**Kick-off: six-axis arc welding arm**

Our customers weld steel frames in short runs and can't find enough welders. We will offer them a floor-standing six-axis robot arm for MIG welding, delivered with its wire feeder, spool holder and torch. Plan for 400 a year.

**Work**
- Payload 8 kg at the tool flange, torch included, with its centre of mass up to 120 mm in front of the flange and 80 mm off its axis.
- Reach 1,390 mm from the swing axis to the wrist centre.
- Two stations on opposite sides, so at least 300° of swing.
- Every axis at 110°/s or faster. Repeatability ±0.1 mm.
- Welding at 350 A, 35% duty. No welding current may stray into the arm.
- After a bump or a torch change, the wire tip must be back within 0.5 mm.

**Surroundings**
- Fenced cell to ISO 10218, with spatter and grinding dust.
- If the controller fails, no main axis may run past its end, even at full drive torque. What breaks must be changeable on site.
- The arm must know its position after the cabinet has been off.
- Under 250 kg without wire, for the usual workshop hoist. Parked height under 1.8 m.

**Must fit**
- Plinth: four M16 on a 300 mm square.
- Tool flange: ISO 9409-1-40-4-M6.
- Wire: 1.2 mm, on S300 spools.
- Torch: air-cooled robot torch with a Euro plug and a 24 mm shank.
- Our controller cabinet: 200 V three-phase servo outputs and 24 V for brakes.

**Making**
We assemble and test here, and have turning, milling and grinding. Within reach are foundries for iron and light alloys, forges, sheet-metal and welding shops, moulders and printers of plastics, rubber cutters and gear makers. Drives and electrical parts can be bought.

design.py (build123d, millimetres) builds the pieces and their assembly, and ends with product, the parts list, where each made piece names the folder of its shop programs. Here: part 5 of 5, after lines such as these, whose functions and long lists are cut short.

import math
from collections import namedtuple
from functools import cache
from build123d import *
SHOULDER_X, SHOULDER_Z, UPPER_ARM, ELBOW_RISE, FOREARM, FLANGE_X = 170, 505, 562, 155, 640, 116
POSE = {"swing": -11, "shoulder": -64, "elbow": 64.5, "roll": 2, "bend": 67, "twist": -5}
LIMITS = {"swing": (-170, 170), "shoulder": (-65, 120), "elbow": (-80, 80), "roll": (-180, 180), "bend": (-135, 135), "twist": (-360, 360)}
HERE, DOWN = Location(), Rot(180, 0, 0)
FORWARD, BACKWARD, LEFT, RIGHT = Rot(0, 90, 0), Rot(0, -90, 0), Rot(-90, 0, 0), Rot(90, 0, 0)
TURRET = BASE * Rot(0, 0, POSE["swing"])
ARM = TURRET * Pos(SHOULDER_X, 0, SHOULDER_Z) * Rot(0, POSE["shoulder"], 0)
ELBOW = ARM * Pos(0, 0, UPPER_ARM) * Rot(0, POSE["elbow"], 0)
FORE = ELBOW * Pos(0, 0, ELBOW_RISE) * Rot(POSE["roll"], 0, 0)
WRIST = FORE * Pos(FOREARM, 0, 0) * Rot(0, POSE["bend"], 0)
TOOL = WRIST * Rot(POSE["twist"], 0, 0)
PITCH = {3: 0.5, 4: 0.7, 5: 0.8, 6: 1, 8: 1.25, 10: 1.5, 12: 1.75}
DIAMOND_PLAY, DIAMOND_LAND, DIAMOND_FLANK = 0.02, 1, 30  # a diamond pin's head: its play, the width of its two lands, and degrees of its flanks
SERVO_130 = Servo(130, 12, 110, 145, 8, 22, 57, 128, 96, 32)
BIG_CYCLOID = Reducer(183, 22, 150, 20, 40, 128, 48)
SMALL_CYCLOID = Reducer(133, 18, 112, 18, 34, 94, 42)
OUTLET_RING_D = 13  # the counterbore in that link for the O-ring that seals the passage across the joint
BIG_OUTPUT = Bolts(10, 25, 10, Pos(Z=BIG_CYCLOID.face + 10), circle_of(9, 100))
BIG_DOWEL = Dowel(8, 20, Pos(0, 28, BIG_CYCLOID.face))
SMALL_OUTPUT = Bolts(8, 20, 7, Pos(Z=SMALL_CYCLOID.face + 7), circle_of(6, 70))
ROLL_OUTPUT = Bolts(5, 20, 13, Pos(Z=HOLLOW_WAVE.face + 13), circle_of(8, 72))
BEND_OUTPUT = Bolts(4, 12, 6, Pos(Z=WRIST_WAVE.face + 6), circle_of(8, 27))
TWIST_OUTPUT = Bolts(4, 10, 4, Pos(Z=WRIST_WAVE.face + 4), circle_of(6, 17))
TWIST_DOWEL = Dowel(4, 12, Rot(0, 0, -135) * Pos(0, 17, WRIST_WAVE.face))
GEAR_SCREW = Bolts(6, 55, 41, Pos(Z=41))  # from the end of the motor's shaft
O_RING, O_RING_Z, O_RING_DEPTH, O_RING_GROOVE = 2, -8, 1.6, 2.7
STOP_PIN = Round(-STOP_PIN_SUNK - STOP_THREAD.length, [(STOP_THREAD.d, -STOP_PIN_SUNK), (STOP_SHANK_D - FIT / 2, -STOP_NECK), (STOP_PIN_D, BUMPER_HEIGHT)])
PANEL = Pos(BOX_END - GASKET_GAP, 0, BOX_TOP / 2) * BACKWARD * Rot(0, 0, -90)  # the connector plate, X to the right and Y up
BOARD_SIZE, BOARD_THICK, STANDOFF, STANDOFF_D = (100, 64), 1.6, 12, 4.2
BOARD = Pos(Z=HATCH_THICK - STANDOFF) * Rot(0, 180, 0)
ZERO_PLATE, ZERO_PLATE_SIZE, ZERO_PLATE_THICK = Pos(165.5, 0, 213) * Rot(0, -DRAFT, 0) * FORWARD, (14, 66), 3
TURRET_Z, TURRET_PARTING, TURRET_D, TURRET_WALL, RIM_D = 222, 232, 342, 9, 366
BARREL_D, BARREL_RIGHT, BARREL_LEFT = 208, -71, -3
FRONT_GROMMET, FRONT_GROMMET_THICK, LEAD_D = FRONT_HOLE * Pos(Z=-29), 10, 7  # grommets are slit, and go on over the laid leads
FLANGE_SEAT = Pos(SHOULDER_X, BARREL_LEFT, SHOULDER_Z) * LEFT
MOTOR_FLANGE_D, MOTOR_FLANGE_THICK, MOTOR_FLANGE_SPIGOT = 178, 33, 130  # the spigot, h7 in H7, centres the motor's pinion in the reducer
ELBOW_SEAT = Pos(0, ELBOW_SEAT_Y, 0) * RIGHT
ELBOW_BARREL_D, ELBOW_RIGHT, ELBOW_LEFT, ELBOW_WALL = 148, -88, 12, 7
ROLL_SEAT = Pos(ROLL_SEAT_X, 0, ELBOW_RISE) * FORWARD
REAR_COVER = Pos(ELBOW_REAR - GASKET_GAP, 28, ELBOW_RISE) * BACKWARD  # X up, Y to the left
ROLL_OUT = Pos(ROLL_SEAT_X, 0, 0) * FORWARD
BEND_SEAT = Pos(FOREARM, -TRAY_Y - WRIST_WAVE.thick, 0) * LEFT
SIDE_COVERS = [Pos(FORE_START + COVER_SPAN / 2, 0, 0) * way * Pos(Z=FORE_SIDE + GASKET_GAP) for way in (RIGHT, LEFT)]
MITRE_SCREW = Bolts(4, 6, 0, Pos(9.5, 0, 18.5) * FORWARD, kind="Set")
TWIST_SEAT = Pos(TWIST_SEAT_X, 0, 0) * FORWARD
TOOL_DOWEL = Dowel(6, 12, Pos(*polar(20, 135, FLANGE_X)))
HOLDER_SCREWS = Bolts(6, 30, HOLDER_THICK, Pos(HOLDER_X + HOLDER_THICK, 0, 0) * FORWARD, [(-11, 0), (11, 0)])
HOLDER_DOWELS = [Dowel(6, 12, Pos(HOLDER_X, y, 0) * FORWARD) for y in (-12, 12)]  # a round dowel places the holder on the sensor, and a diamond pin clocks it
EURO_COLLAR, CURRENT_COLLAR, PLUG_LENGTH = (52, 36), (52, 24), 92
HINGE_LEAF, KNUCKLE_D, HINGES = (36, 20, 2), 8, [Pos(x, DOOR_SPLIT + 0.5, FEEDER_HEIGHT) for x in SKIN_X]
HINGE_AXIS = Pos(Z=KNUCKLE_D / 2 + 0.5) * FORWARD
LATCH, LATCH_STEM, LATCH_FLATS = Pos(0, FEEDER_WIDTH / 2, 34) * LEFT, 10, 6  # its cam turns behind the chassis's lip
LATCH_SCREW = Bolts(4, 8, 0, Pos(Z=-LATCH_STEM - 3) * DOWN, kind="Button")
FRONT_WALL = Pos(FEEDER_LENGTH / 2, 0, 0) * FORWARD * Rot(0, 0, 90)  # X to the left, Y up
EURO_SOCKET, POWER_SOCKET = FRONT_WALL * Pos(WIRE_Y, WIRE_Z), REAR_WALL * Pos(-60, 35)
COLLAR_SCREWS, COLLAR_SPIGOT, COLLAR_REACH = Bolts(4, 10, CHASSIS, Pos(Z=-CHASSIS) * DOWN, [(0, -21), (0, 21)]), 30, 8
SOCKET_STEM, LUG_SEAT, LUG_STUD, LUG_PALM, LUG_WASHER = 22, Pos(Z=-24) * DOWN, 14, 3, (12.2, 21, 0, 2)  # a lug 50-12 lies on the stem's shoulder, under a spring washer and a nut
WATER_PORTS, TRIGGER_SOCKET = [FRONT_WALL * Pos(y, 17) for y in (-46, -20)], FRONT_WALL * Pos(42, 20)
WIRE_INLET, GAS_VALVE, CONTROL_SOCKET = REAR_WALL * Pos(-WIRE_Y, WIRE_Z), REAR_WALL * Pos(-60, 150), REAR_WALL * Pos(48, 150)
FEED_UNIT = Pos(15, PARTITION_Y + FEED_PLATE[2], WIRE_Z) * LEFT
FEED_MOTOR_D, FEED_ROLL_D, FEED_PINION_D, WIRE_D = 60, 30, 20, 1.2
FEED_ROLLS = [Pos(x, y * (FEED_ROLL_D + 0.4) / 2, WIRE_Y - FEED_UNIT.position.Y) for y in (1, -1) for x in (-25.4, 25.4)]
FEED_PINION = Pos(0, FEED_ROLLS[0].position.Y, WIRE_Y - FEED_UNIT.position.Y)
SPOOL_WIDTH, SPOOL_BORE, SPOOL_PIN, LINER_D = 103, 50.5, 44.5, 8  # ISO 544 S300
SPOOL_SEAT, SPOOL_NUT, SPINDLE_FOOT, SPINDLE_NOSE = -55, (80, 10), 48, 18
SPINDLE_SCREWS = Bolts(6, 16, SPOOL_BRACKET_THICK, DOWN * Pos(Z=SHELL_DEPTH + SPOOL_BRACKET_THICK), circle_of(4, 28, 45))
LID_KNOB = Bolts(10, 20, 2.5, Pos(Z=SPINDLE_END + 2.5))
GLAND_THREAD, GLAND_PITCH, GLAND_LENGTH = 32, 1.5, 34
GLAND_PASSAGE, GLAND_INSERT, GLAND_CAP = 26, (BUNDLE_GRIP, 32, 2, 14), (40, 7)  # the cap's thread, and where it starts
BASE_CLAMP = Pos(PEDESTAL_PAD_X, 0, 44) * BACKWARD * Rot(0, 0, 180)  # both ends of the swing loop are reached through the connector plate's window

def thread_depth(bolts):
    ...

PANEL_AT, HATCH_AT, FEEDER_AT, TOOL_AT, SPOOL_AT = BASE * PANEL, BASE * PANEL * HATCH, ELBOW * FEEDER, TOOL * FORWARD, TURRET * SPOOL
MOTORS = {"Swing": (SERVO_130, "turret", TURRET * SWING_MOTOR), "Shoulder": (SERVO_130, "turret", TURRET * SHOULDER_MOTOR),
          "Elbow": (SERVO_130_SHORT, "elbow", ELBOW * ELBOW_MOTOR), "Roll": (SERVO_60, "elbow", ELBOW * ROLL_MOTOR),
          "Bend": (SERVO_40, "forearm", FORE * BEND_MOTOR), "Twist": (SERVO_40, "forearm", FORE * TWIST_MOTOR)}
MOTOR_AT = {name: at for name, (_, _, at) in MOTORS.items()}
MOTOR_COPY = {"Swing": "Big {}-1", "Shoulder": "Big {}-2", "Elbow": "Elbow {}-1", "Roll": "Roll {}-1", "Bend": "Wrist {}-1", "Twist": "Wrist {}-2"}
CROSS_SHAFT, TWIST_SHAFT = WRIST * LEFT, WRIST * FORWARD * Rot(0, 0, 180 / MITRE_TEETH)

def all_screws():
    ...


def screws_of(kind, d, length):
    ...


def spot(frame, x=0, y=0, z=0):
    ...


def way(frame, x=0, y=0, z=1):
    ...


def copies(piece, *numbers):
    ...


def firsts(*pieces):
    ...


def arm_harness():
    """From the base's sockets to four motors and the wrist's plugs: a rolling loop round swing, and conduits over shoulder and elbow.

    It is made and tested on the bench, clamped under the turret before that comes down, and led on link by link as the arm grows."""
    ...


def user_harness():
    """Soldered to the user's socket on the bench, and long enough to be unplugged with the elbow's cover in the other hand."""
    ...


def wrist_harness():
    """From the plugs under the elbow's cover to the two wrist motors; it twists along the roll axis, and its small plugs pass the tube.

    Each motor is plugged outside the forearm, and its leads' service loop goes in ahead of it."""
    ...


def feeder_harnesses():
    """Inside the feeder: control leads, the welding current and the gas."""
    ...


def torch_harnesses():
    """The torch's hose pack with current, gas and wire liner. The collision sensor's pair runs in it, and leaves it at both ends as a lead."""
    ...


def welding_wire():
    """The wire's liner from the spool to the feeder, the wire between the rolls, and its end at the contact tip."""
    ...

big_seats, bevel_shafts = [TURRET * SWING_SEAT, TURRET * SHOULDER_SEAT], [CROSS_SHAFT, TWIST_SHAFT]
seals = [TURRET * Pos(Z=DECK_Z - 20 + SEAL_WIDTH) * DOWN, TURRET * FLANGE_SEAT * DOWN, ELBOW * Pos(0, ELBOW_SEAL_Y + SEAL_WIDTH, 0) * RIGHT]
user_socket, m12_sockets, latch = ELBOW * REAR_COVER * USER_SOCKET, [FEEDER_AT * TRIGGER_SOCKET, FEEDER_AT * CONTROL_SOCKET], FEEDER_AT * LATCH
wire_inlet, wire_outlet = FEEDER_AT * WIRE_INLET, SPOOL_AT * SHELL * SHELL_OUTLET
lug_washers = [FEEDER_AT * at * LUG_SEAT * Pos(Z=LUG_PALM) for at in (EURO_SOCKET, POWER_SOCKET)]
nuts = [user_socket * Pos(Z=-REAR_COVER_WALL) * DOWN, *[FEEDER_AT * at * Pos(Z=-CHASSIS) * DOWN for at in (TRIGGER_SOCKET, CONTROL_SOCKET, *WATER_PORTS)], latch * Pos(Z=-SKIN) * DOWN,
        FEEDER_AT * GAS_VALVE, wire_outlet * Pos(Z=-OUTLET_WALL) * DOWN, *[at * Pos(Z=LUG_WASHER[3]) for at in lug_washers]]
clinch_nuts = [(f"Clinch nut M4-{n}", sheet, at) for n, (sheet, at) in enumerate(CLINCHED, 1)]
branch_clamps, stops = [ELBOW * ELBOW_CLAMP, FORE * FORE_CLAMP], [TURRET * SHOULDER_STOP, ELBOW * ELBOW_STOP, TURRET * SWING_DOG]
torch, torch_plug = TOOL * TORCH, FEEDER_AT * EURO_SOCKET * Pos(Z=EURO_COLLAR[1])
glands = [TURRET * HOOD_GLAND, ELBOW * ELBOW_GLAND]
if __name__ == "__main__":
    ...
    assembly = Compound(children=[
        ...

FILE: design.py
        *screws_of("Cap", 4, 12),  # Cap screw M4x12
        *screws_of("Cap", 4, 16),  # Cap screw M4x16
        *screws_of("Cap", 4, 20),  # Cap screw M4x20
        *screws_of("Cap", 4, 25),  # Cap screw M4x25
        *screws_of("Cap", 4, 40),  # Cap screw M4x40
        *screws_of("Cap", 5, 8),  # Cap screw M5x8
        *screws_of("Cap", 5, 12),  # Cap screw M5x12
        *screws_of("Cap", 5, 16),  # Cap screw M5x16
        *screws_of("Cap", 5, 20),  # Cap screw M5x20
        *screws_of("Cap", 5, 25),  # Cap screw M5x25
        *screws_of("Cap", 5, 30),  # Cap screw M5x30
        *screws_of("Cap", 5, 40),  # Cap screw M5x40
        *screws_of("Cap", 5, 50),  # Cap screw M5x50
        *screws_of("Cap", 6, 16),  # Cap screw M6x16
        *screws_of("Cap", 6, 20),  # Cap screw M6x20
        *screws_of("Cap", 6, 30),  # Cap screw M6x30
        *screws_of("Cap", 6, 55),  # Cap screw M6x55
        *screws_of("Cap", 8, 16),  # Cap screw M8x16
        *screws_of("Cap", 8, 20),  # Cap screw M8x20
        *screws_of("Cap", 8, 25),  # Cap screw M8x25
        *screws_of("Cap", 8, 35),  # Cap screw M8x35
        *screws_of("Cap", 10, 25),  # Cap screw M10x25
        *screws_of("Set", 3, 10),  # Set screw M3x10
        *screws_of("Set", 4, 6),  # Set screw M4x6
        *screws_of("Set", 4, 8),  # Set screw M4x8
        *screws_of("Set", 4, 12),  # Set screw M4x12
        *screws_of("Set", 6, 8),  # Set screw M6x8
        *screws_of("Set", 8, 8),  # Set screw M8x8
    ])

    ORANGE, GREY, BLACK = "#c8682c paint", "#55565a paint", "#1c1c1f paint"

    def made(name, material, finish, **more):
        return {name: {"folder": name.lower().replace(" ", "_"), "material": material, "finish": finish, **more}}

    def female(bolts, at=HERE):
        mouth = at * bolts.at * Pos(Z=-bolts.grip)
        return [{"male": False, "d": bolts.d, "pitch": PITCH[bolts.d], "from": spot(mouth, *p), "to": spot(mouth, *p, -thread_depth(bolts))} for p in bolts.points]

    def thread(d, pitch, start, end, male=True):
        return [{"male": male, "d": d, "pitch": pitch, "from": [0, 0, start], "to": [0, 0, end]}]

    def unit(name, *parts):
        """The parts of one bought unit: piece, finish, material, grams and, if it has any, threads."""
        return {piece: {"bought": name, "finish": finish, "material": material, "grams": grams, **({"threads": threads[0]} if threads else {})} for piece, finish, material, grams, *threads in parts}

    def diamond_pin(piece, pin, grams):
        return unit(f"straight diamond locating pin {pin.d} m6 x {pin.length}, head {pin.d - DIAMOND_PLAY:g}, hardened and ground", (piece, "steel", "steel", grams))

    def servo_motor(prefix, rating, grams):
        shares = (("motor", BLACK, "aluminium", 0.62), ("rotor", "steel", "steel", 0.2), ("brake", "blackened steel", "steel", 0.13), ("encoder", "black plastic", "aluminium", 0.05))
        parts = unit(f"AC servo motor {rating}, with 24 V brake and 17-bit absolute encoder", *[(f"{prefix} {part}", finish, material, round(share * grams)) for part, finish, material, share in shares])
        if rating.startswith("130"):
            parts[f"{prefix} rotor"]["threads"] = female(GEAR_SCREW, Pos(Z=SERVO_130.shaft_length))
        return parts

    lug_stud = thread(12, 1, LUG_SEAT.position.Z, LUG_SEAT.position.Z - LUG_STUD)
    pieces = {
        **made("Base", "cast iron", "#3b3a3c paint"), **made("Turret", "cast iron", ORANGE), **made("Upper arm", "ductile iron", ORANGE),
        **made("Elbow housing", "aluminium A356", ORANGE), **made("Elbow cover", "aluminium A356", ORANGE), **made("Forearm", "aluminium A356", ORANGE),
        **made("Side cover", "aluminium A356", ORANGE), **made("Wrist body", "aluminium 6061-T6", ORANGE), **made("Motor flange", "aluminium 6061-T6", ORANGE),
        **made("Roll hub", "steel C45", ORANGE), **made("Swing stop", "alloy steel 42CrMo4", "blackened steel"), **made("Connector plate", "mild steel S235", BLACK),
        **made("Plate gasket", "rubber NBR", "black rubber"), **made("Side gasket", "rubber NBR", "black rubber"), **made("Battery board", "FR4", "green plastic"),
        **made("Loop guide", "galvanised steel DX51D", "zinc steel"), **made("Cable tube", "acetal (POM)", "white plastic"), **made("Motor plate", "mild steel S235", "zinc steel"),
        **made("Roll motor pulley", "aluminium 6061-T6", "aluminium"), **made("Roll pulley", "aluminium 6061-T6", "aluminium"), **made("Wrist pulley", "aluminium 6061-T6", "aluminium"),
        **made("Trunnion", "steel C45", "blackened steel"), **made("Bearing cap", "aluminium 6061-T6", "aluminium"), **made("Bevel shaft", "alloy steel 42CrMo4", "blackened steel"),
        **made("Twist housing", "aluminium 6061-T6", BLACK), **made("Tool flange", "steel C45", "blackened steel"), **made("Insulating flange", "phenolic laminate", "black plastic"),
        **made("Torch holder", "aluminium 6061-T6", "aluminium"), **made("Holder cap", "aluminium 6061-T6", "aluminium"), **made("Generator spacer", "steel C45", "blackened steel"),
        **made("Top plate", "mild steel S235", GREY), **made("Feeder bracket", "mild steel S235", GREY), **made("Insulating rail", "phenolic laminate", "black plastic"), **made("Port cover", "steel DC01", BLACK),
        **made("Feeder chassis", "steel DC01", GREY), **made("Feeder partition", "steel DC01", "zinc steel"), **made("Feeder hood", "steel DC01", GREY), **made("Feeder door", "steel DC01", ORANGE),
        **made("Spool bracket", "mild steel S235", BLACK), **made("Spool shell", "ABS", "#26262a plastic"), **made("Head boot", "PA12", "black plastic"),
        **made("Spool lid", "ABS", "#26262a plastic"), **made("Feed insulator", "phenolic laminate", "black plastic"), **made("Inlet insulator", "acetal (POM)", "black plastic"),
        **made("Stop pin", "alloy steel 42CrMo4", "blackened steel"), **made("Zero plate", "mild steel S235", "blackened steel"), **made("Roll motor plate", "mild steel S235", "zinc steel"),
        **made("Battery hatch", "mild steel S235", BLACK), **made("Hatch gasket", "rubber NBR", "black rubber"), **made("Elbow gasket", "rubber NBR", "black rubber"),
        **made("Conduit clamp", "PA12", "black plastic"), **made("Trunk clamp", "PA12", "black plastic"), **made("Branch clamp", "PA12", "black plastic"),
        **made("Conduit saddle", "PA12", "black plastic"), **made("Trunk saddle", "PA12", "black plastic"), **made("Branch saddle", "PA12", "black plastic"),
        **servo_motor("Big", "130 flange, 200 V, 1.9 kW, 6 N m, 3000 rpm", 7500), **servo_motor("Elbow", "130 flange, 200 V, 1.2 kW, 4 N m, 3000 rpm", 6000),
        **servo_motor("Roll", "60 flange, 200 V, 400 W, 1.27 N m, 3000 rpm", 1700), **servo_motor("Wrist", "40 flange, 200 V, 100 W, 0.32 N m, 3000 to 5000 rpm", 650),
        **unit("cycloidal reducer size 60, 121:1, 600 N m, with main bearings and input gear", ("Big reducer case", "blackened steel", "steel", 3100),
               ("Big reducer output", "steel", "steel", 5800, female(BIG_OUTPUT)), ("Big input gear", "steel", "steel", 430)),
        **unit("cycloidal reducer size 25, 126:1, 245 N m, with main bearings and input gear", ("Elbow reducer case", "blackened steel", "steel", 1400),
               ("Elbow reducer output", "steel", "steel", 2400, female(SMALL_OUTPUT)), ("Elbow input gear", "steel", "steel", 440)),
        **unit("strain wave reducer size 25, 50:1, hollow shaft, with crossed-roller bearing", ("Roll reducer case", "steel", "steel", 340),
               ("Roll reducer output", "steel", "steel", 1460, female(ROLL_OUTPUT)), ("Roll wave generator", "steel", "steel", 300)),
        **unit("flat strain wave reducer, flange 72, 100:1, 28 N m, input shaft in two sealed bearings, with crossed-roller bearing", ("Bend reducer case", "blackened steel", "steel", 230),
               ("Bend reducer output", "steel", "steel", 240, female(BEND_OUTPUT)), ("Bend wave generator", "steel", "steel", 80), ("Bend input bearing", "steel", "steel", 5)),
        **unit("flat strain wave reducer, flange 72, 50:1, 17 N m, with crossed-roller bearing", ("Twist reducer case", "blackened steel", "steel", 230),
               ("Twist reducer output", "blackened steel", "steel", 240, female(TWIST_OUTPUT)), ("Twist wave generator", "steel", "steel", 90)),
        **unit("toothed belt HTD 245-5M-9", ("Roll belt", "black rubber", "rubber", 9)), **unit("toothed belt HTD 600-5M-9", ("Bend belt", "black rubber", "rubber", 22)),
        **unit("toothed belt HTD 450-5M-9", ("Twist belt", "black rubber", "rubber", 16)),
        **unit("mitre gear, module 1.25, 20 teeth, hardened, bore 8", ("Mitre gear", "blackened steel", "steel", 28,
               [{"male": False, "d": 4, "pitch": PITCH[4], "from": spot(MITRE_SCREW.at, z=0.5), "to": spot(MITRE_SCREW.at, z=-6)}])),
        **unit("radial shaft seal DIN 3760 40x55x8 NBR", ("Lip seal", "black rubber", "rubber NBR", 14)),
        **unit("polyurethane buffer sleeve 15.5 x 26 x 20, 92 Shore A", ("Bumper", "#8a4a22 plastic", "rubber", 8)),
        **unit("bonded sealing washer 6.7 x 10 x 1", ("Seal washer", "zinc steel", "steel", 0.3)), **unit("thick washer DIN 7349, 4.3 x 12", ("Generator washer", "zinc steel", "steel", 1.2)),
        **unit("heavy-duty bulkhead socket size 16B, 40 poles and PE, 16 A 500 V", ("Base socket", "grey paint", "aluminium", 210)),
        **unit("strain-relief gland M32x1.5 for flexible conduit of 40 outside, with a slit insert for 11 to 14",
               ("Conduit gland", "black plastic", "PA6", 14, thread(GLAND_THREAD, GLAND_PITCH, 0, -12) + thread(GLAND_CAP[0], GLAND_PITCH, GLAND_CAP[1] - 1, GLAND_INSERT[3] - 1)),
               ("Gland insert", "black rubber", "rubber NBR", 10), ("Gland cap", "black plastic", "PA6", 22, thread(GLAND_CAP[0], GLAND_PITCH, GLAND_CAP[1], GLAND_INSERT[3], False))),
        **unit("serrated lock washer DIN 6798 A 5.3", ("Earth lock washer", "zinc steel", "steel", 0.3)), **unit("large washer ISO 7093, 10.5 x 30", ("Lid washer", "zinc steel", "steel", 12)),
        **unit("slit rubber grommet 25 x 7", ("Grommet", "black rubber", "rubber", 7)), **unit("slit rubber grommet 34 x 7", ("Deck grommet", "black rubber", "rubber", 15)),
        **unit("slit rubber sealing plug 50 x 7", ("Front grommet", "black rubber", "rubber", 22)),
        **unit("friction hinge 36 x 40, 0.8 N m", ("Fixed leaf", "black paint", "steel", 15), ("Door leaf", "black paint", "steel", 13)),

        **unit("quarter-turn latch with wing knob, detent and stops", ("Latch housing", "nickel", "brass", 10, thread(12, 1, 0, -LATCH_STEM)), ("Latch knob", "black paint", "steel", 30, female(LATCH_SCREW))),
        **unit("cranked cam 24 for a quarter-turn latch", ("Latch cam", "zinc steel", "steel", 14)), **unit("spring washer DIN 128 A12", ("Lug washer", "zinc steel", "steel", 3)),
        **unit("star knob DIN 6336, 50, M10x20", ("Lid knob", "black plastic", "steel", 55, thread(LID_KNOB.d, PITCH[LID_KNOB.d], 0, -LID_KNOB.length))),
        **unit("spool hub nut M50x3", ("Hub nut", "black plastic", "PA6", 30, thread(50, 3, 0, SPOOL_NUT[1], False))),
        **unit("round panel socket 24 V, 2 poles, with its cap", ("User socket", "black plastic", "PA6", 35, thread(12, 1, 0, -16))),
        **unit("panel socket M12, 8 poles", ("Signal socket", "nickel", "brass", 20, thread(12, 1, 0, -16))),
        **unit("self-sealing water coupling DN5", ("Water coupling", "nickel", "brass", 45, thread(12, 1, 0, -12))),
        **unit("wire liner quick coupling", ("Liner coupling", "brass", "brass", 35, thread(12, 1, 0, -12))),
        **unit("solenoid gas valve 24 V 6 W", ("Gas valve", "black plastic", "brass", 110, thread(12, 1, 0, 16))),
        **unit("Euro central socket 400 A with insulating collar", ("Euro collar", "black plastic", "PA6", 55, female(COLLAR_SCREWS)),
               ("Euro socket", "brass", "brass", 200, lug_stud + thread(24, 1.5, EURO_COLLAR[1], EURO_COLLAR[1] - 8, False))),
        **unit("welding current panel socket 35-50, 400 A, with insulating collar", ("Current collar", "black plastic", "PA6", 40, female(COLLAR_SCREWS)), ("Current socket", "brass", "brass", 160, lug_stud)),
        **unit("four-roll wire feed unit with gearbox and motor 24 V 45 W", ("Feed unit", "black plastic", "aluminium", 1500), ("Feed pinion", "steel", "steel", 20), ("Feed roll", "steel", "steel", 55)),
        **unit("spool hub with friction brake for S300", ("Spindle", "zinc steel", "steel", 620, female(SPINDLE_SCREWS) + female(LID_KNOB)),
               ("Spool hub", "black plastic", "PA6", 220, thread(50, 3, SPOOL_SEAT + SPOOL_WIDTH - 6, SPOOL_SEAT + SPOOL_WIDTH + SPOOL_NUT[1]))),
        **unit("torch collision sensor with normally closed contact, 24 V", ("Sensor body", "aluminium", "aluminium", 480),
               ("Sensor boot", "black plastic", "steel", 170, female(HOLDER_SCREWS, BACKWARD)), ("Sensor switch", "black plastic", "PA6", 30)),
        **unit("robot MIG torch 350 A, air-cooled, 22 degree neck, Euro plug", ("Torch body", "black plastic", "brass", 380), ("Torch neck", "chrome", "copper", 260),
               ("Nozzle insulator", "black plastic", "bakelite", 3), ("Gas nozzle", "copper", "copper", 60), ("Contact tip", "copper", "copper", 20),
               ("Torch plug", "black plastic", "brass", 260, thread(24, 1.5, 0, -8)), ("Torch nut", "aluminium", "aluminium", 50)),
        **diamond_pin("Big dowel", BIG_DOWEL, 6), **diamond_pin("Diamond pin", HOLDER_DOWELS[1], 2.1), **diamond_pin("Flange dowel", TWIST_DOWEL, 1),
        "Wire spool": {"bought": "welding wire 1.2 mm on a spool S300", "finish": "copper", "material": "steel", "grams": 7000, "prop": True},
        **{f"{name} O-ring": {"bought": f"ORING {d - 2 * O_RING_DEPTH:g}x{O_RING}"} for name, d in (("Big", BIG_CYCLOID.pilot), ("Elbow", SMALL_CYCLOID.pilot), ("Flange", MOTOR_FLANGE_SPIGOT))},
        "Outlet O-ring": {"bought": f"ORING {OUTLET_RING_D - 2 * O_RING}x{O_RING}"},
        "Cheek bearing inner": {"bought": "BEARING 6805"}, "Cheek bearing outer": {"bought": "BEARING 6805"},
        "Shaft bearing inner": {"bought": "BEARING 698"}, "Shaft bearing outer": {"bought": "BEARING 698"},
        "Standoff": {"bought": f"STANDOFF M3x{STANDOFF}"}, "Panel nut": {"bought": "ISO4035 M12x1"}, "Clinch nut M4": {"bought": "CLINCH M4"},
        "Small dowel": {"bought": f"ISO2338 {TOOL_DOWEL.d}x{TOOL_DOWEL.length}"},
        **{s.piece: {"bought": {"Cap": "ISO4762", "Button": "ISO7380", "Set": "ISO4026"}[s.bolts.kind] + f" M{s.bolts.d}x{s.bolts.length}"} for s in all_screws()},
    }

    def housed(name):
        """The parts of a motor that stand still."""
        return [MOTOR_COPY[name].format(part) for part in ("motor", "brake", "encoder")]

    def rotor(name):
        return MOTOR_COPY[name].format("rotor")

    def clamp(kind, n):
        return [f"{kind} saddle-{n}", f"{kind} clamp-{n}"]

    def gland(n):
        return [f"{piece}-{n}" for piece in ("Conduit gland", "Gland insert", "Gland cap")]

    def clinched_in(sheet):
        return [copy for copy, into, _ in clinch_nuts if into == sheet]

    bodies = {
        "base": firsts("Base", "Swing stop", "Zero plate", "Plate gasket", "Connector plate", "Hatch gasket", "Battery hatch", "Battery board", "Big reducer output", "Big dowel", "Outlet O-ring")
        + ["Loop guide-2"] + clamp("Trunk", 1) + copies("Earth lock washer", 1, 2) + copies("Base socket", 1, 2) + copies("Standoff", 1, 2, 3, 4),
        "turret": firsts("Turret", "Loop guide", "Deck grommet", "Front grommet", "Motor flange", "Flange O-ring", "Spool bracket", "Spool shell", "Spool lid", "Spindle", "Lid washer", "Lid knob")
        + ["Liner coupling-2", "Panel nut-8", "Earth lock washer-4"] + gland(1) + copies("Stop pin", 1, 3) + copies("Bumper", 1, 3) + clamp("Trunk", 2) + housed("Swing") + housed("Shoulder")
        + [copy for piece in ("Big reducer case", "Big O-ring", "Lip seal") for copy in copies(piece, 1, 2)],
        "upper arm": firsts("Upper arm", "Elbow reducer output", "Head boot") + ["Big reducer output-2", "Earth lock washer-3"] + copies("Big dowel", 2, 3) + copies("Outlet O-ring", 2, 3)
        + clamp("Conduit", 1) + clamp("Conduit", 2),
        "elbow": firsts("Elbow housing", "Elbow gasket", "Elbow cover", "User socket", "Elbow reducer case", "Elbow O-ring", "Roll reducer case", "Roll motor plate", "Roll belt", "Top plate",
                        "Feeder bracket", "Feeder chassis", "Feeder partition", "Feeder hood", "Feed insulator", "Feed unit", "Euro collar", "Euro socket", "Current collar", "Current socket",
                        "Gas valve", "Inlet insulator", "Liner coupling", "Torch plug", "Grommet", "Port cover")
        + ["Lip seal-3", "Stop pin-2", "Bumper-2", "Torch nut-2"] + gland(2) + copies("Earth lock washer", 5, 6)
        + clinched_in("Feeder chassis-1") + clinched_in("Feeder partition-1") + clamp("Branch", 1) + housed("Elbow") + housed("Roll")
        + [copy for piece in ("Insulating rail", "Water coupling", "Signal socket", "Lug washer", "Fixed leaf") for copy in copies(piece, 1, 2)] + copies("Panel nut", 1, 2, 3, 4, 5, 7, 9, 10),
        "door": firsts("Feeder door", "Latch housing") + ["Panel nut-6"] + copies("Door leaf", 1, 2) + clinched_in("Feeder door-1"), "latch": firsts("Latch knob", "Latch cam"),
        "forearm": firsts("Forearm", "Roll hub", "Cable tube", "Roll reducer output", "Bend belt", "Twist belt", "Bend reducer case", "Bend input bearing", "Bearing cap", "Cheek bearing outer")
        + ["Diamond pin-2", "Earth lock washer-7"] + clamp("Branch", 2) + housed("Bend") + housed("Twist") + [copy for piece in ("Side gasket", "Side cover", "Motor plate") for copy in copies(piece, 1, 2)],
        "wrist": firsts("Wrist body", "Bend reducer output", "Trunnion", "Cheek bearing inner", "Twist housing", "Twist reducer case") + ["Small dowel-3", "Bend input bearing-2"] + copies("Shaft bearing outer", 1, 2, 3, 4),
        "tool": firsts("Tool flange", "Twist reducer output", "Insulating flange", "Sensor body", "Sensor boot", "Sensor switch", "Torch holder", "Holder cap",
                       "Torch body", "Torch neck", "Nozzle insulator", "Gas nozzle", "Contact tip", "Torch nut", "Flange dowel", "Diamond pin") + copies("Small dowel", 1, 2, 4),
        "swing rotor": [rotor("Swing"), "Big input gear-1", "Seal washer-1"], "shoulder rotor": [rotor("Shoulder"), "Big input gear-2", "Seal washer-2"],
        "elbow rotor": [rotor("Elbow"), "Elbow input gear-1", "Seal washer-3"],
        "roll rotor": [rotor("Roll"), "Roll motor pulley-1"], "roll input": firsts("Roll wave generator", "Roll pulley"),
        "bend rotor": [rotor("Bend"), "Wrist pulley-1"], "bend input": ["Bend wave generator-1", "Wrist pulley-2"], "twist rotor": [rotor("Twist"), "Wrist pulley-3"],
        "cross shaft": ["Bevel shaft-1", "Mitre gear-1", "Wrist pulley-4"] + copies("Shaft bearing inner", 1, 2),
        "twist shaft": ["Bevel shaft-2", "Mitre gear-2", "Twist wave generator-1", "Generator spacer-1", "Generator washer-1"] + copies("Shaft bearing inner", 3, 4),
        "spool": firsts("Spool hub", "Wire spool", "Hub nut"), "feed": ["Feed pinion-1"],
        **{f"feed roll {n}": [f"Feed roll-{n}"] for n in (1, 2, 3, 4)},
    }
    for screw in all_screws():
        bodies[screw.body].append(screw.copy)

    def hinge(name, on, moves, frame, **more):
        travel = {"range": [end - POSE[name] for end in LIMITS[name]]} if name in LIMITS else {}
        return {"name": name, "type": "hinge", "on": on, "moves": moves, "at": spot(frame), "axis": way(frame), **travel, **more}

    joints = [
        hinge("swing", "base", "turret", Pos(Z=TURRET_Z)), hinge("shoulder", "turret", "upper arm", ARM * Pos(0, BARREL_RIGHT, 0) * LEFT),
        hinge("elbow", "upper arm", "elbow", ELBOW * Pos(0, ELBOW_RIGHT, 0) * LEFT), hinge("roll", "elbow", "forearm", FORE * ROLL_OUT),
        hinge("bend", "forearm", "wrist", WRIST * LEFT), hinge("twist", "wrist", "tool", TOOL * TWIST_SEAT),
        *[hinge(f"{name.lower()} rotor", body, f"{name.lower()} rotor", at) for name, (_, body, at) in MOTORS.items()],
        hinge("roll input", "elbow", "roll input", ELBOW * ROLL_SEAT), hinge("bend input", "forearm", "bend input", FORE * BEND_SEAT),
        hinge("cross shaft", "wrist", "cross shaft", CROSS_SHAFT * Pos(Z=42)), hinge("twist shaft", "wrist", "twist shaft", TWIST_SHAFT * Pos(Z=42)),
        hinge("spool", "turret", "spool", SPOOL_AT, holds_by=firsts("Spindle", "Spool hub")),
        hinge("door", "elbow", "door", FEEDER_AT * HINGES[0] * HINGE_AXIS, range=[0, 175], after={"latch": 90}, holds_by=firsts("Fixed leaf", "Door leaf")),
        hinge("latch", "door", "latch", latch, range=[0, 90], holds_by=firsts("Latch housing", "Latch knob")),
        hinge("feed", "elbow", "feed", FEEDER_AT * FEED_UNIT * FEED_PINION), *[hinge(f"feed roll {n}", "elbow", f"feed roll {n}", FEEDER_AT * FEED_UNIT * roll) for n, roll in enumerate(FEED_ROLLS, 1)],
    ]

    couples = [
        {"follows": "swing rotor", "drive": "swing", "ratio": 121, "between": ["Big input gear-1", "Big reducer output-1"], "unit": True},
        {"follows": "shoulder rotor", "drive": "shoulder", "ratio": -121, "between": ["Big input gear-2", "Big reducer output-2"], "unit": True},
        {"follows": "elbow rotor", "drive": "elbow", "ratio": 126, "between": firsts("Elbow input gear", "Elbow reducer output"), "unit": True},
        {"follows": "roll input", "drive": "roll", "ratio": -50, "between": firsts("Roll wave generator", "Roll reducer output"), "unit": True},
        {"follows": "roll rotor", "drive": "roll input", "between": firsts("Roll motor pulley", "Roll pulley"), "belt": "Roll belt-1"},
        {"follows": "bend input", "drive": "bend", "ratio": -100, "between": firsts("Bend wave generator", "Bend reducer output"), "unit": True},
        {"follows": "bend rotor", "drive": "bend input", "between": copies("Wrist pulley", 1, 2), "belt": "Bend belt-1"},
        {"follows": "twist shaft", "drive": "twist", "ratio": -50, "between": firsts("Twist wave generator", "Twist reducer output"), "unit": True},
        {"follows": "cross shaft", "drive": "twist shaft", "ratio": -1, "between": copies("Mitre gear", 1, 2)},
        {"follows": "twist rotor", "drive": "cross shaft", "between": copies("Wrist pulley", 3, 4), "belt": "Twist belt-1"},
        *[{"follows": f"feed roll {n}", "drive": "feed", "ratio": -FEED_PINION_D / FEED_ROLL_D, "between": [f"Feed roll-{n}", "Feed pinion-1"], "unit": True} for n in (1, 2)],
        *[{"follows": f"feed roll {n + 2}", "drive": f"feed roll {n}", "ratio": -1, "between": copies("Feed roll", n + 2, n), "unit": True} for n in (1, 2)],
    ]

    # Rated: the lesser of the motor's torque through the gearing and the reducer's own rating.
    drives = [{"joint": name.lower(), "by": [housed(name)[0], rotor(name)], "rated": rated, "peak": peak, "speed": speed, "brake": True, **more} for name, rated, peak, speed, more in (
        ("Swing", 580, 1500, 130, {}), ("Shoulder", 580, 1500, 130, {}), ("Elbow", 245, 612, 130, {}), ("Roll", 39, 98, 270, {}), ("Bend", 24, 54, 170, {}), ("Twist", 12, 34, 450, {"with": "bend"}))]
    drives.append({"joint": "feed", "by": firsts("Feed unit", "Feed pinion"), "rated": 1.2, "peak": 3, "speed": 1800})

    def put(names, frame=HERE, travel=60, side=1):
        """A step that brings copies in against the frame's Z, or along it."""
        return {"put": [names] if isinstance(names, str) else names, "from": way(frame, z=side), "travel": travel}

    def fasten(*fastenings, room=2):
        """The steps that drive those screws home, one for each direction."""
        steps = {}
        for s in all_screws():
            if s.fastening in fastenings:
                steps.setdefault((s.fastening, *way(s.place)), put([], s.place, s.bolts.length + (8 if s.bolts.kind == "Set" else room)))["put"].append(s.copy)
        return list(steps.values())

    def group(name, first, *steps):
        return {"group": name, "steps": [{"put": first if isinstance(first, list) else [first]}, *steps]}

    def geared_motor(name, gear, washer):
        at = MOTOR_AT[name]
        return [group(f"{name} drive", housed(name) + [rotor(name)], put(gear, at), put(f"Seal washer-{washer}", at, 10), *fasten(f"{name} gear")), put(f"@{name} drive", at, 130, -1), *fasten(f"{name} motor")]

    def pulley_on(body, copy, frame):
        return [put(copy, frame, 30), *fasten(f"{body} pulley")]

    def wrist_motor(name, plate):
        at = MOTOR_AT[name]
        return [group(f"{name} drive", housed(name) + [rotor(name)], put(plate, at, 30), *fasten(f"{name} motor")), put(f"@{name} drive", at, 130), *fasten(f"{name.lower()} plate")]

    def cartridge(name, n, housing, shaft):
        """A bevel shaft takes its two bearings, goes into its housing, and takes its gear."""
        inner, outer = ([f"Shaft bearing {part}-{2 * n - k}" for part in ("inner", "outer")] for k in (1, 0))
        return [group(f"{name} shaft", f"Bevel shaft-{n}", put(inner, shaft, 30, -1), put(outer, shaft, 30)),
                group(f"{name} cartridge", housing, put(f"@{name} shaft", shaft, 70, -1), put(f"Mitre gear-{n}", shaft, 25, -1), *fasten(f"{name} gear")), put(f"@{name} cartridge", shaft, 70)]

    def through_wall(copy, at, nut, side=1):
        return [put(copy, at, 20, side), put(f"Panel nut-{nut}", nuts[nut - 1], 26)]

    def stack(names, frame=HERE, travel=60):
        return [put(name, frame, travel) for name in names]

    def with_nuts(name, sheet, *steps):
        return group(name, sheet, *[put(copy, at, 6) for copy, into, at in clinch_nuts if into == sheet], *steps)

    def stop(n):
        return stack([f"Stop pin-{n}", f"Bumper-{n}"], stops[n - 1], 2 - STOP_PIN.start)

    # The base lies on a stand, so that the swing reducer's output screws are driven from below.
    order = [
        {"put": ["Base-1"]}, {**put("Loop guide-2", travel=240), "turn": {"at": [0, 0, 0], "axis": [0, 0, 1], "angle": 150}}, *fasten("floor guide"),  # its gap passes the stop's shelf
        put(firsts("Swing stop", "Big dowel", "Outlet O-ring")), put("Zero plate-1", ZERO_PLATE), *fasten("swing stop", "zero plate", "swing outlet"),
        put("Trunk saddle-1", BASE_CLAMP, 220),
        group("swing reducer", firsts("Big reducer case", "Big reducer output"), put("Big O-ring-1", travel=20)),
        group("turret", "Turret-1", put("Lip seal-1"), *stop(1), *stop(3), put("@swing reducer", DOWN), *fasten("swing case"),
              *stack(clamp("Trunk", 2), DOWN, 80), *fasten("turret clamp"), put("Loop guide-1", DOWN), *fasten("loop guide")),
        put("@turret", travel=120), *fasten("swing output"), *stack(["Trunk clamp-1", "Earth lock washer-2"], BASE_CLAMP, 220), *fasten("base clamp", "base earth"),
        put("Deck grommet-1"), put("Front grommet-1", TURRET * FRONT_GROMMET), *stack(gland(1), glands[0]),
        put("Earth lock washer-4"), *fasten("turret earth"), *geared_motor("Swing", "Big input gear-1", 1), *fasten("swing plugs"),
        group("shoulder reducer", ["Big reducer case-2", "Big reducer output-2"], put("Big O-ring-2", big_seats[1], 20, -1)), put("@shoulder reducer", big_seats[1]), *fasten("shoulder case"),
        group("motor flange", "Motor flange-1", put(["Lip seal-2", "Flange O-ring-1"], seals[1], 20)), put("@motor flange", TURRET * FLANGE_SEAT, 20), *fasten("motor flange", "shoulder plugs"),
        *geared_motor("Shoulder", "Big input gear-2", 2), put("Big dowel-2", big_seats[1]),
        group("upper arm", "Upper arm-1", put(copies("Outlet O-ring", 2, 3), ARM * LEFT)), put("@upper arm", big_seats[1], 120), *fasten("shoulder output"),

        group("elbow reducer", firsts("Elbow reducer case", "Elbow reducer output"), put("Elbow O-ring-1", ELBOW * ELBOW_SEAT, 20, -1)),
        group("Roll drive", housed("Roll") + [rotor("Roll")], put("Roll motor plate-1", MOTOR_AT["Roll"], 35), *fasten("Roll motor"), *pulley_on("roll rotor", "Roll motor pulley-1", MOTOR_AT["Roll"])),
        group("roll reducer", firsts("Roll reducer case", "Roll reducer output", "Roll wave generator"), *pulley_on("roll input", "Roll pulley-1", ELBOW * BACKWARD)),
        group("elbow", "Elbow housing-1", put("Lip seal-3", ELBOW * LEFT), put("@elbow reducer", ELBOW * ELBOW_SEAT), *fasten("elbow case", "elbow plugs"),
              put("Big dowel-3", ELBOW * RIGHT), *stop(2), put("@roll reducer", ELBOW * FORWARD, 90), *fasten("roll case"),
              put("Roll belt-1", ELBOW * BACKWARD, 170), put("@Roll drive", ELBOW * BACKWARD, 180), *fasten("roll plate")),
        put("@elbow", ELBOW * LEFT, 100), *fasten("elbow output"), *geared_motor("Elbow", "Elbow input gear-1", 3), *fasten("arm outlets"),
        *stack([*clamp("Conduit", 1), "Earth lock washer-3", *clamp("Conduit", 2)], ARM * RIGHT, 80), *fasten("arm earth", "arm clamps"), put("Head boot-1", ARM * RIGHT, 80), *fasten("head boot"),
        *stack(gland(2), glands[1]), put("Grommet-1", ELBOW, 15, -1), put("Branch saddle-1", ELBOW, 120),
        put("Roll hub-1", FORE * FORWARD), *fasten("roll output"), put(["Cable tube-1", "Diamond pin-2"], FORE * FORWARD, 100), *fasten("cable tube"),

        put("Forearm-1", FORE * FORWARD), *fasten("forearm"), *stack(clamp("Branch", 2), FORE * RIGHT, 100), put("Branch clamp-1", ELBOW, 120), *fasten("forearm clamp", "elbow clamp"),
        put(copies("Earth lock washer", 5, 6), ELBOW, 140), put("Earth lock washer-7", FORE * RIGHT), *fasten("elbow earths", "forearm earth"),
        put(firsts("Bend reducer case", "Bend reducer output", "Bend wave generator") + copies("Bend input bearing", 1, 2), FORE * RIGHT), *fasten("bend case"),
        put("Wrist body-1", FORE * FORWARD, 130), put("Small dowel-3", CROSS_SHAFT, 110), *fasten("bend output"), *cartridge("cross", 1, "Trunnion-1", CROSS_SHAFT), *fasten("trunnion"),
        put(firsts("Cheek bearing inner", "Cheek bearing outer"), CROSS_SHAFT), put("Bearing cap-1", CROSS_SHAFT), *fasten("bearing cap"),
        *cartridge("twist", 2, "Twist housing-1", TWIST_SHAFT), *fasten("twist housing"),
        *stack(firsts("Generator spacer", "Twist wave generator", "Generator washer"), TOOL_AT), *fasten("twist generator"),
        group("twist reducer", firsts("Twist reducer output", "Twist reducer case"), put("Flange dowel-1", TOOL_AT)),  # on an anvil that stands in the flexspline's open back
        put("@twist reducer", TOOL_AT), *fasten("twist case", "wrist plugs"), put("Tool flange-1", TOOL_AT), *fasten("twist output"),
        *wrist_motor("Bend", "Motor plate-1"), *wrist_motor("Twist", "Motor plate-2"),
        *pulley_on("bend rotor", "Wrist pulley-1", FORE * RIGHT), *pulley_on("bend input", "Wrist pulley-2", FORE * RIGHT), {"put": ["Bend belt-1"], "in_place": "wound"},
        *pulley_on("twist rotor", "Wrist pulley-3", FORE * LEFT), *pulley_on("cross shaft", "Wrist pulley-4", FORE * LEFT), {"put": ["Twist belt-1"], "in_place": "wound"},

        group("panel", "Connector plate-1", put(copies("Base socket", 1, 2), PANEL), *fasten("sockets"), put("Earth lock washer-1", PANEL, 15, -1), *fasten("panel earth")),
        group("hatch", "Battery hatch-1", put(copies("Standoff", 1, 2, 3, 4), PANEL, 15), put("Battery board-1", HATCH_AT * BOARD), *fasten("board")),
        *stack(["Plate gasket-1", "@panel"], PANEL), *fasten("panel"), *stack(["Hatch gasket-1", "@hatch"], PANEL), *fasten("hatch"),
        group("elbow cover", "Elbow cover-1", *through_wall("User socket-1", user_socket, 1)), *stack(["Elbow gasket-1", "@elbow cover"], ELBOW * REAR_COVER), *fasten("elbow cover"),
        *[put(f"{piece}-{n}", FORE * at) for n, at in enumerate(SIDE_COVERS, 1) for piece in ("Side gasket", "Side cover")], *fasten("side covers"),

        group("spool shell", "Spool shell-1", *through_wall("Liner coupling-2", wire_outlet, 8)),
        put("Spool bracket-1", TURRET * LEFT), *fasten("spool bracket"), put("@spool shell", SPOOL_AT), *fasten("spool shell"),
        put(firsts("Spindle", "Spool hub"), SPOOL_AT, 80), *fasten("spindle"), *stack(firsts("Wire spool", "Hub nut", "Spool lid", "Lid washer", "Lid knob"), SPOOL_AT, 130),
        group("bracket", "Feeder bracket-1", put(copies("Insulating rail", 1, 2), ELBOW), *fasten("rails")),
        with_nuts("chassis", "Feeder chassis-1", put(firsts("Current collar", "Current socket"), FEEDER_AT * POWER_SOCKET), *fasten("current collar", room=40)), with_nuts("partition", "Feeder partition-1"),
        put("Top plate-1", ELBOW), *fasten("top plate"), put("@bracket", ELBOW), *fasten("feeder bracket"),
        put("@chassis", ELBOW), put("Port cover-1", FEEDER_AT * FRONT_WALL), *fasten("feeder floor", "screen", "port cover"), put("@partition", ELBOW, 220), *fasten("partition"),
        put(firsts("Euro collar", "Euro socket"), FEEDER_AT * EURO_SOCKET), *stack(firsts("Inlet insulator", "Liner coupling"), wire_inlet),
        *fasten("collars", room=40), *[step for n, at in enumerate(lug_washers, 1) for step in stack([f"Lug washer-{n}", f"Panel nut-{n + 8}"], at, 16)],
        *[step for n, (copy, at) in enumerate((("Signal socket-1", TRIGGER_SOCKET), ("Signal socket-2", CONTROL_SOCKET), ("Water coupling-1", WATER_PORTS[0]),
                                               ("Water coupling-2", WATER_PORTS[1])), 2) for step in through_wall(copy, FEEDER_AT * at, n)],
        *through_wall("Gas valve-1", FEEDER_AT * GAS_VALVE, 7, -1),
        group("feed unit", "Feed insulator-1", put(firsts("Feed unit", "Feed pinion") + copies("Feed roll", 1, 2, 3, 4), FEEDER_AT * FEED_UNIT, 80), *fasten("feed unit")),
        put("@feed unit", FEEDER_AT * FEED_UNIT, 180), *fasten("feed insulator"), put("Feeder hood-1", ELBOW * RIGHT, 120), *fasten("hood"),
        with_nuts("door", "Feeder door-1", *[put([f"Door leaf-{n}", f"Fixed leaf-{n}"], ELBOW, 20) for n in (1, 2)], *fasten("door"),
                  *through_wall(firsts("Latch housing", "Latch knob"), latch, 6), put("Latch cam-1", latch, 15, -1), *fasten("latch")),
        put("@door", ELBOW, 220), *fasten("hinges"),

        put("Small dowel-2", TOOL_AT), put("Insulating flange-1", TOOL_AT), *fasten("insulator"), put(firsts("Sensor body", "Sensor boot", "Sensor switch"), TOOL_AT), *fasten("sensor"),
        group("torch holder", "Torch holder-1", put(["Small dowel-4", "Diamond pin-1"], TOOL_AT, side=-1), put("Small dowel-1", torch * BACKWARD)),
        put("@torch holder", TOOL_AT), *fasten("holder"),
        put(firsts("Torch body", "Torch neck", "Nozzle insulator", "Gas nozzle", "Contact tip", "Torch nut"), torch * BACKWARD),
        put("Holder cap-1", torch * BACKWARD), *fasten("holder cap"), put(["Torch plug-1", "Torch nut-2"], torch_plug),
    ]

    product = {
        "name": "Six-axis arc welding arm",
        "yearly": 400,
        "pieces": pieces, "bodies": bodies, "joints": joints, "couples": couples, "drives": drives, "order": order,
        "joins": [
            *[[a, b, "press"] for a, b in (
                ("Big dowel-1", "Base-1"), ("Big dowel-2", "Big reducer output-2"), ("Big dowel-3", "Elbow reducer output-1"),
                ("Diamond pin-2", "Roll hub-1"), ("Small dowel-2", "Tool flange-1"), ("Small dowel-3", "Wrist body-1"),
                ("Lip seal-1", "Turret-1"), ("Lip seal-2", "Motor flange-1"), ("Lip seal-3", "Elbow housing-1"),
                ("Small dowel-4", "Torch holder-1"), ("Diamond pin-1", "Torch holder-1"), ("Small dowel-1", "Torch holder-1"), ("Flange dowel-1", "Twist reducer output-1"),
                ("Front grommet-1", "Turret-1"), ("Cheek bearing inner-1", "Trunnion-1"), ("Euro socket-1", "Euro collar-1"), ("Current socket-1", "Current collar-1"))],
            *[[f"Bumper-{n}", f"Stop pin-{n}", "press"] for n in (1, 2, 3)],
            *[[copy, sheet, "press"] for copy, sheet, _ in clinch_nuts],
            *[[f"Standoff-{n}", "Battery hatch-1", "press"] for n in (1, 2, 3, 4)],
            *[[f"Shaft bearing inner-{n}", f"Bevel shaft-{(n + 1) // 2}", "press"] for n in (1, 2, 3, 4)],
            *[[f"Shaft bearing outer-{n}", "Trunnion-1" if n < 3 else "Twist housing-1", "glue"] for n in (1, 2, 3, 4)],  # retaining compound
            ["Torch body-1", "Holder cap-1", "clamp"],
        ],
        "tools": [{"on": "Tool flange-1", "at": spot(TOOL_AT, z=FLANGE_X), "payload_kg": 8}],
        "stands": False, "mounted": ["Base-1"],
        "harnesses": [arm_harness(), wrist_harness(), user_harness(), *feeder_harnesses(), *torch_harnesses()], "cables": welding_wire(),
        "show": [
            {"move": {"swing": -14, "shoulder": 78, "elbow": -52, "roll": 25, "bend": -8, "twist": -40}, "seconds": 1.4},
            {"move": {"swing": 30, "shoulder": 78, "elbow": -52, "roll": -25, "bend": -8, "twist": 40, "feed": -2700, "spool": 220}, "seconds": 2.2, "steady": True},
            {"move": {"swing": 160, "shoulder": 45, "elbow": -55, "roll": 0, "bend": 15, "twist": 0}, "seconds": 1.7},
            {"move": {"swing": 0, "shoulder": 0, "elbow": 0, "bend": 0}, "seconds": 1.9},
        ],
        "spec": {"grams": 196000},
    }
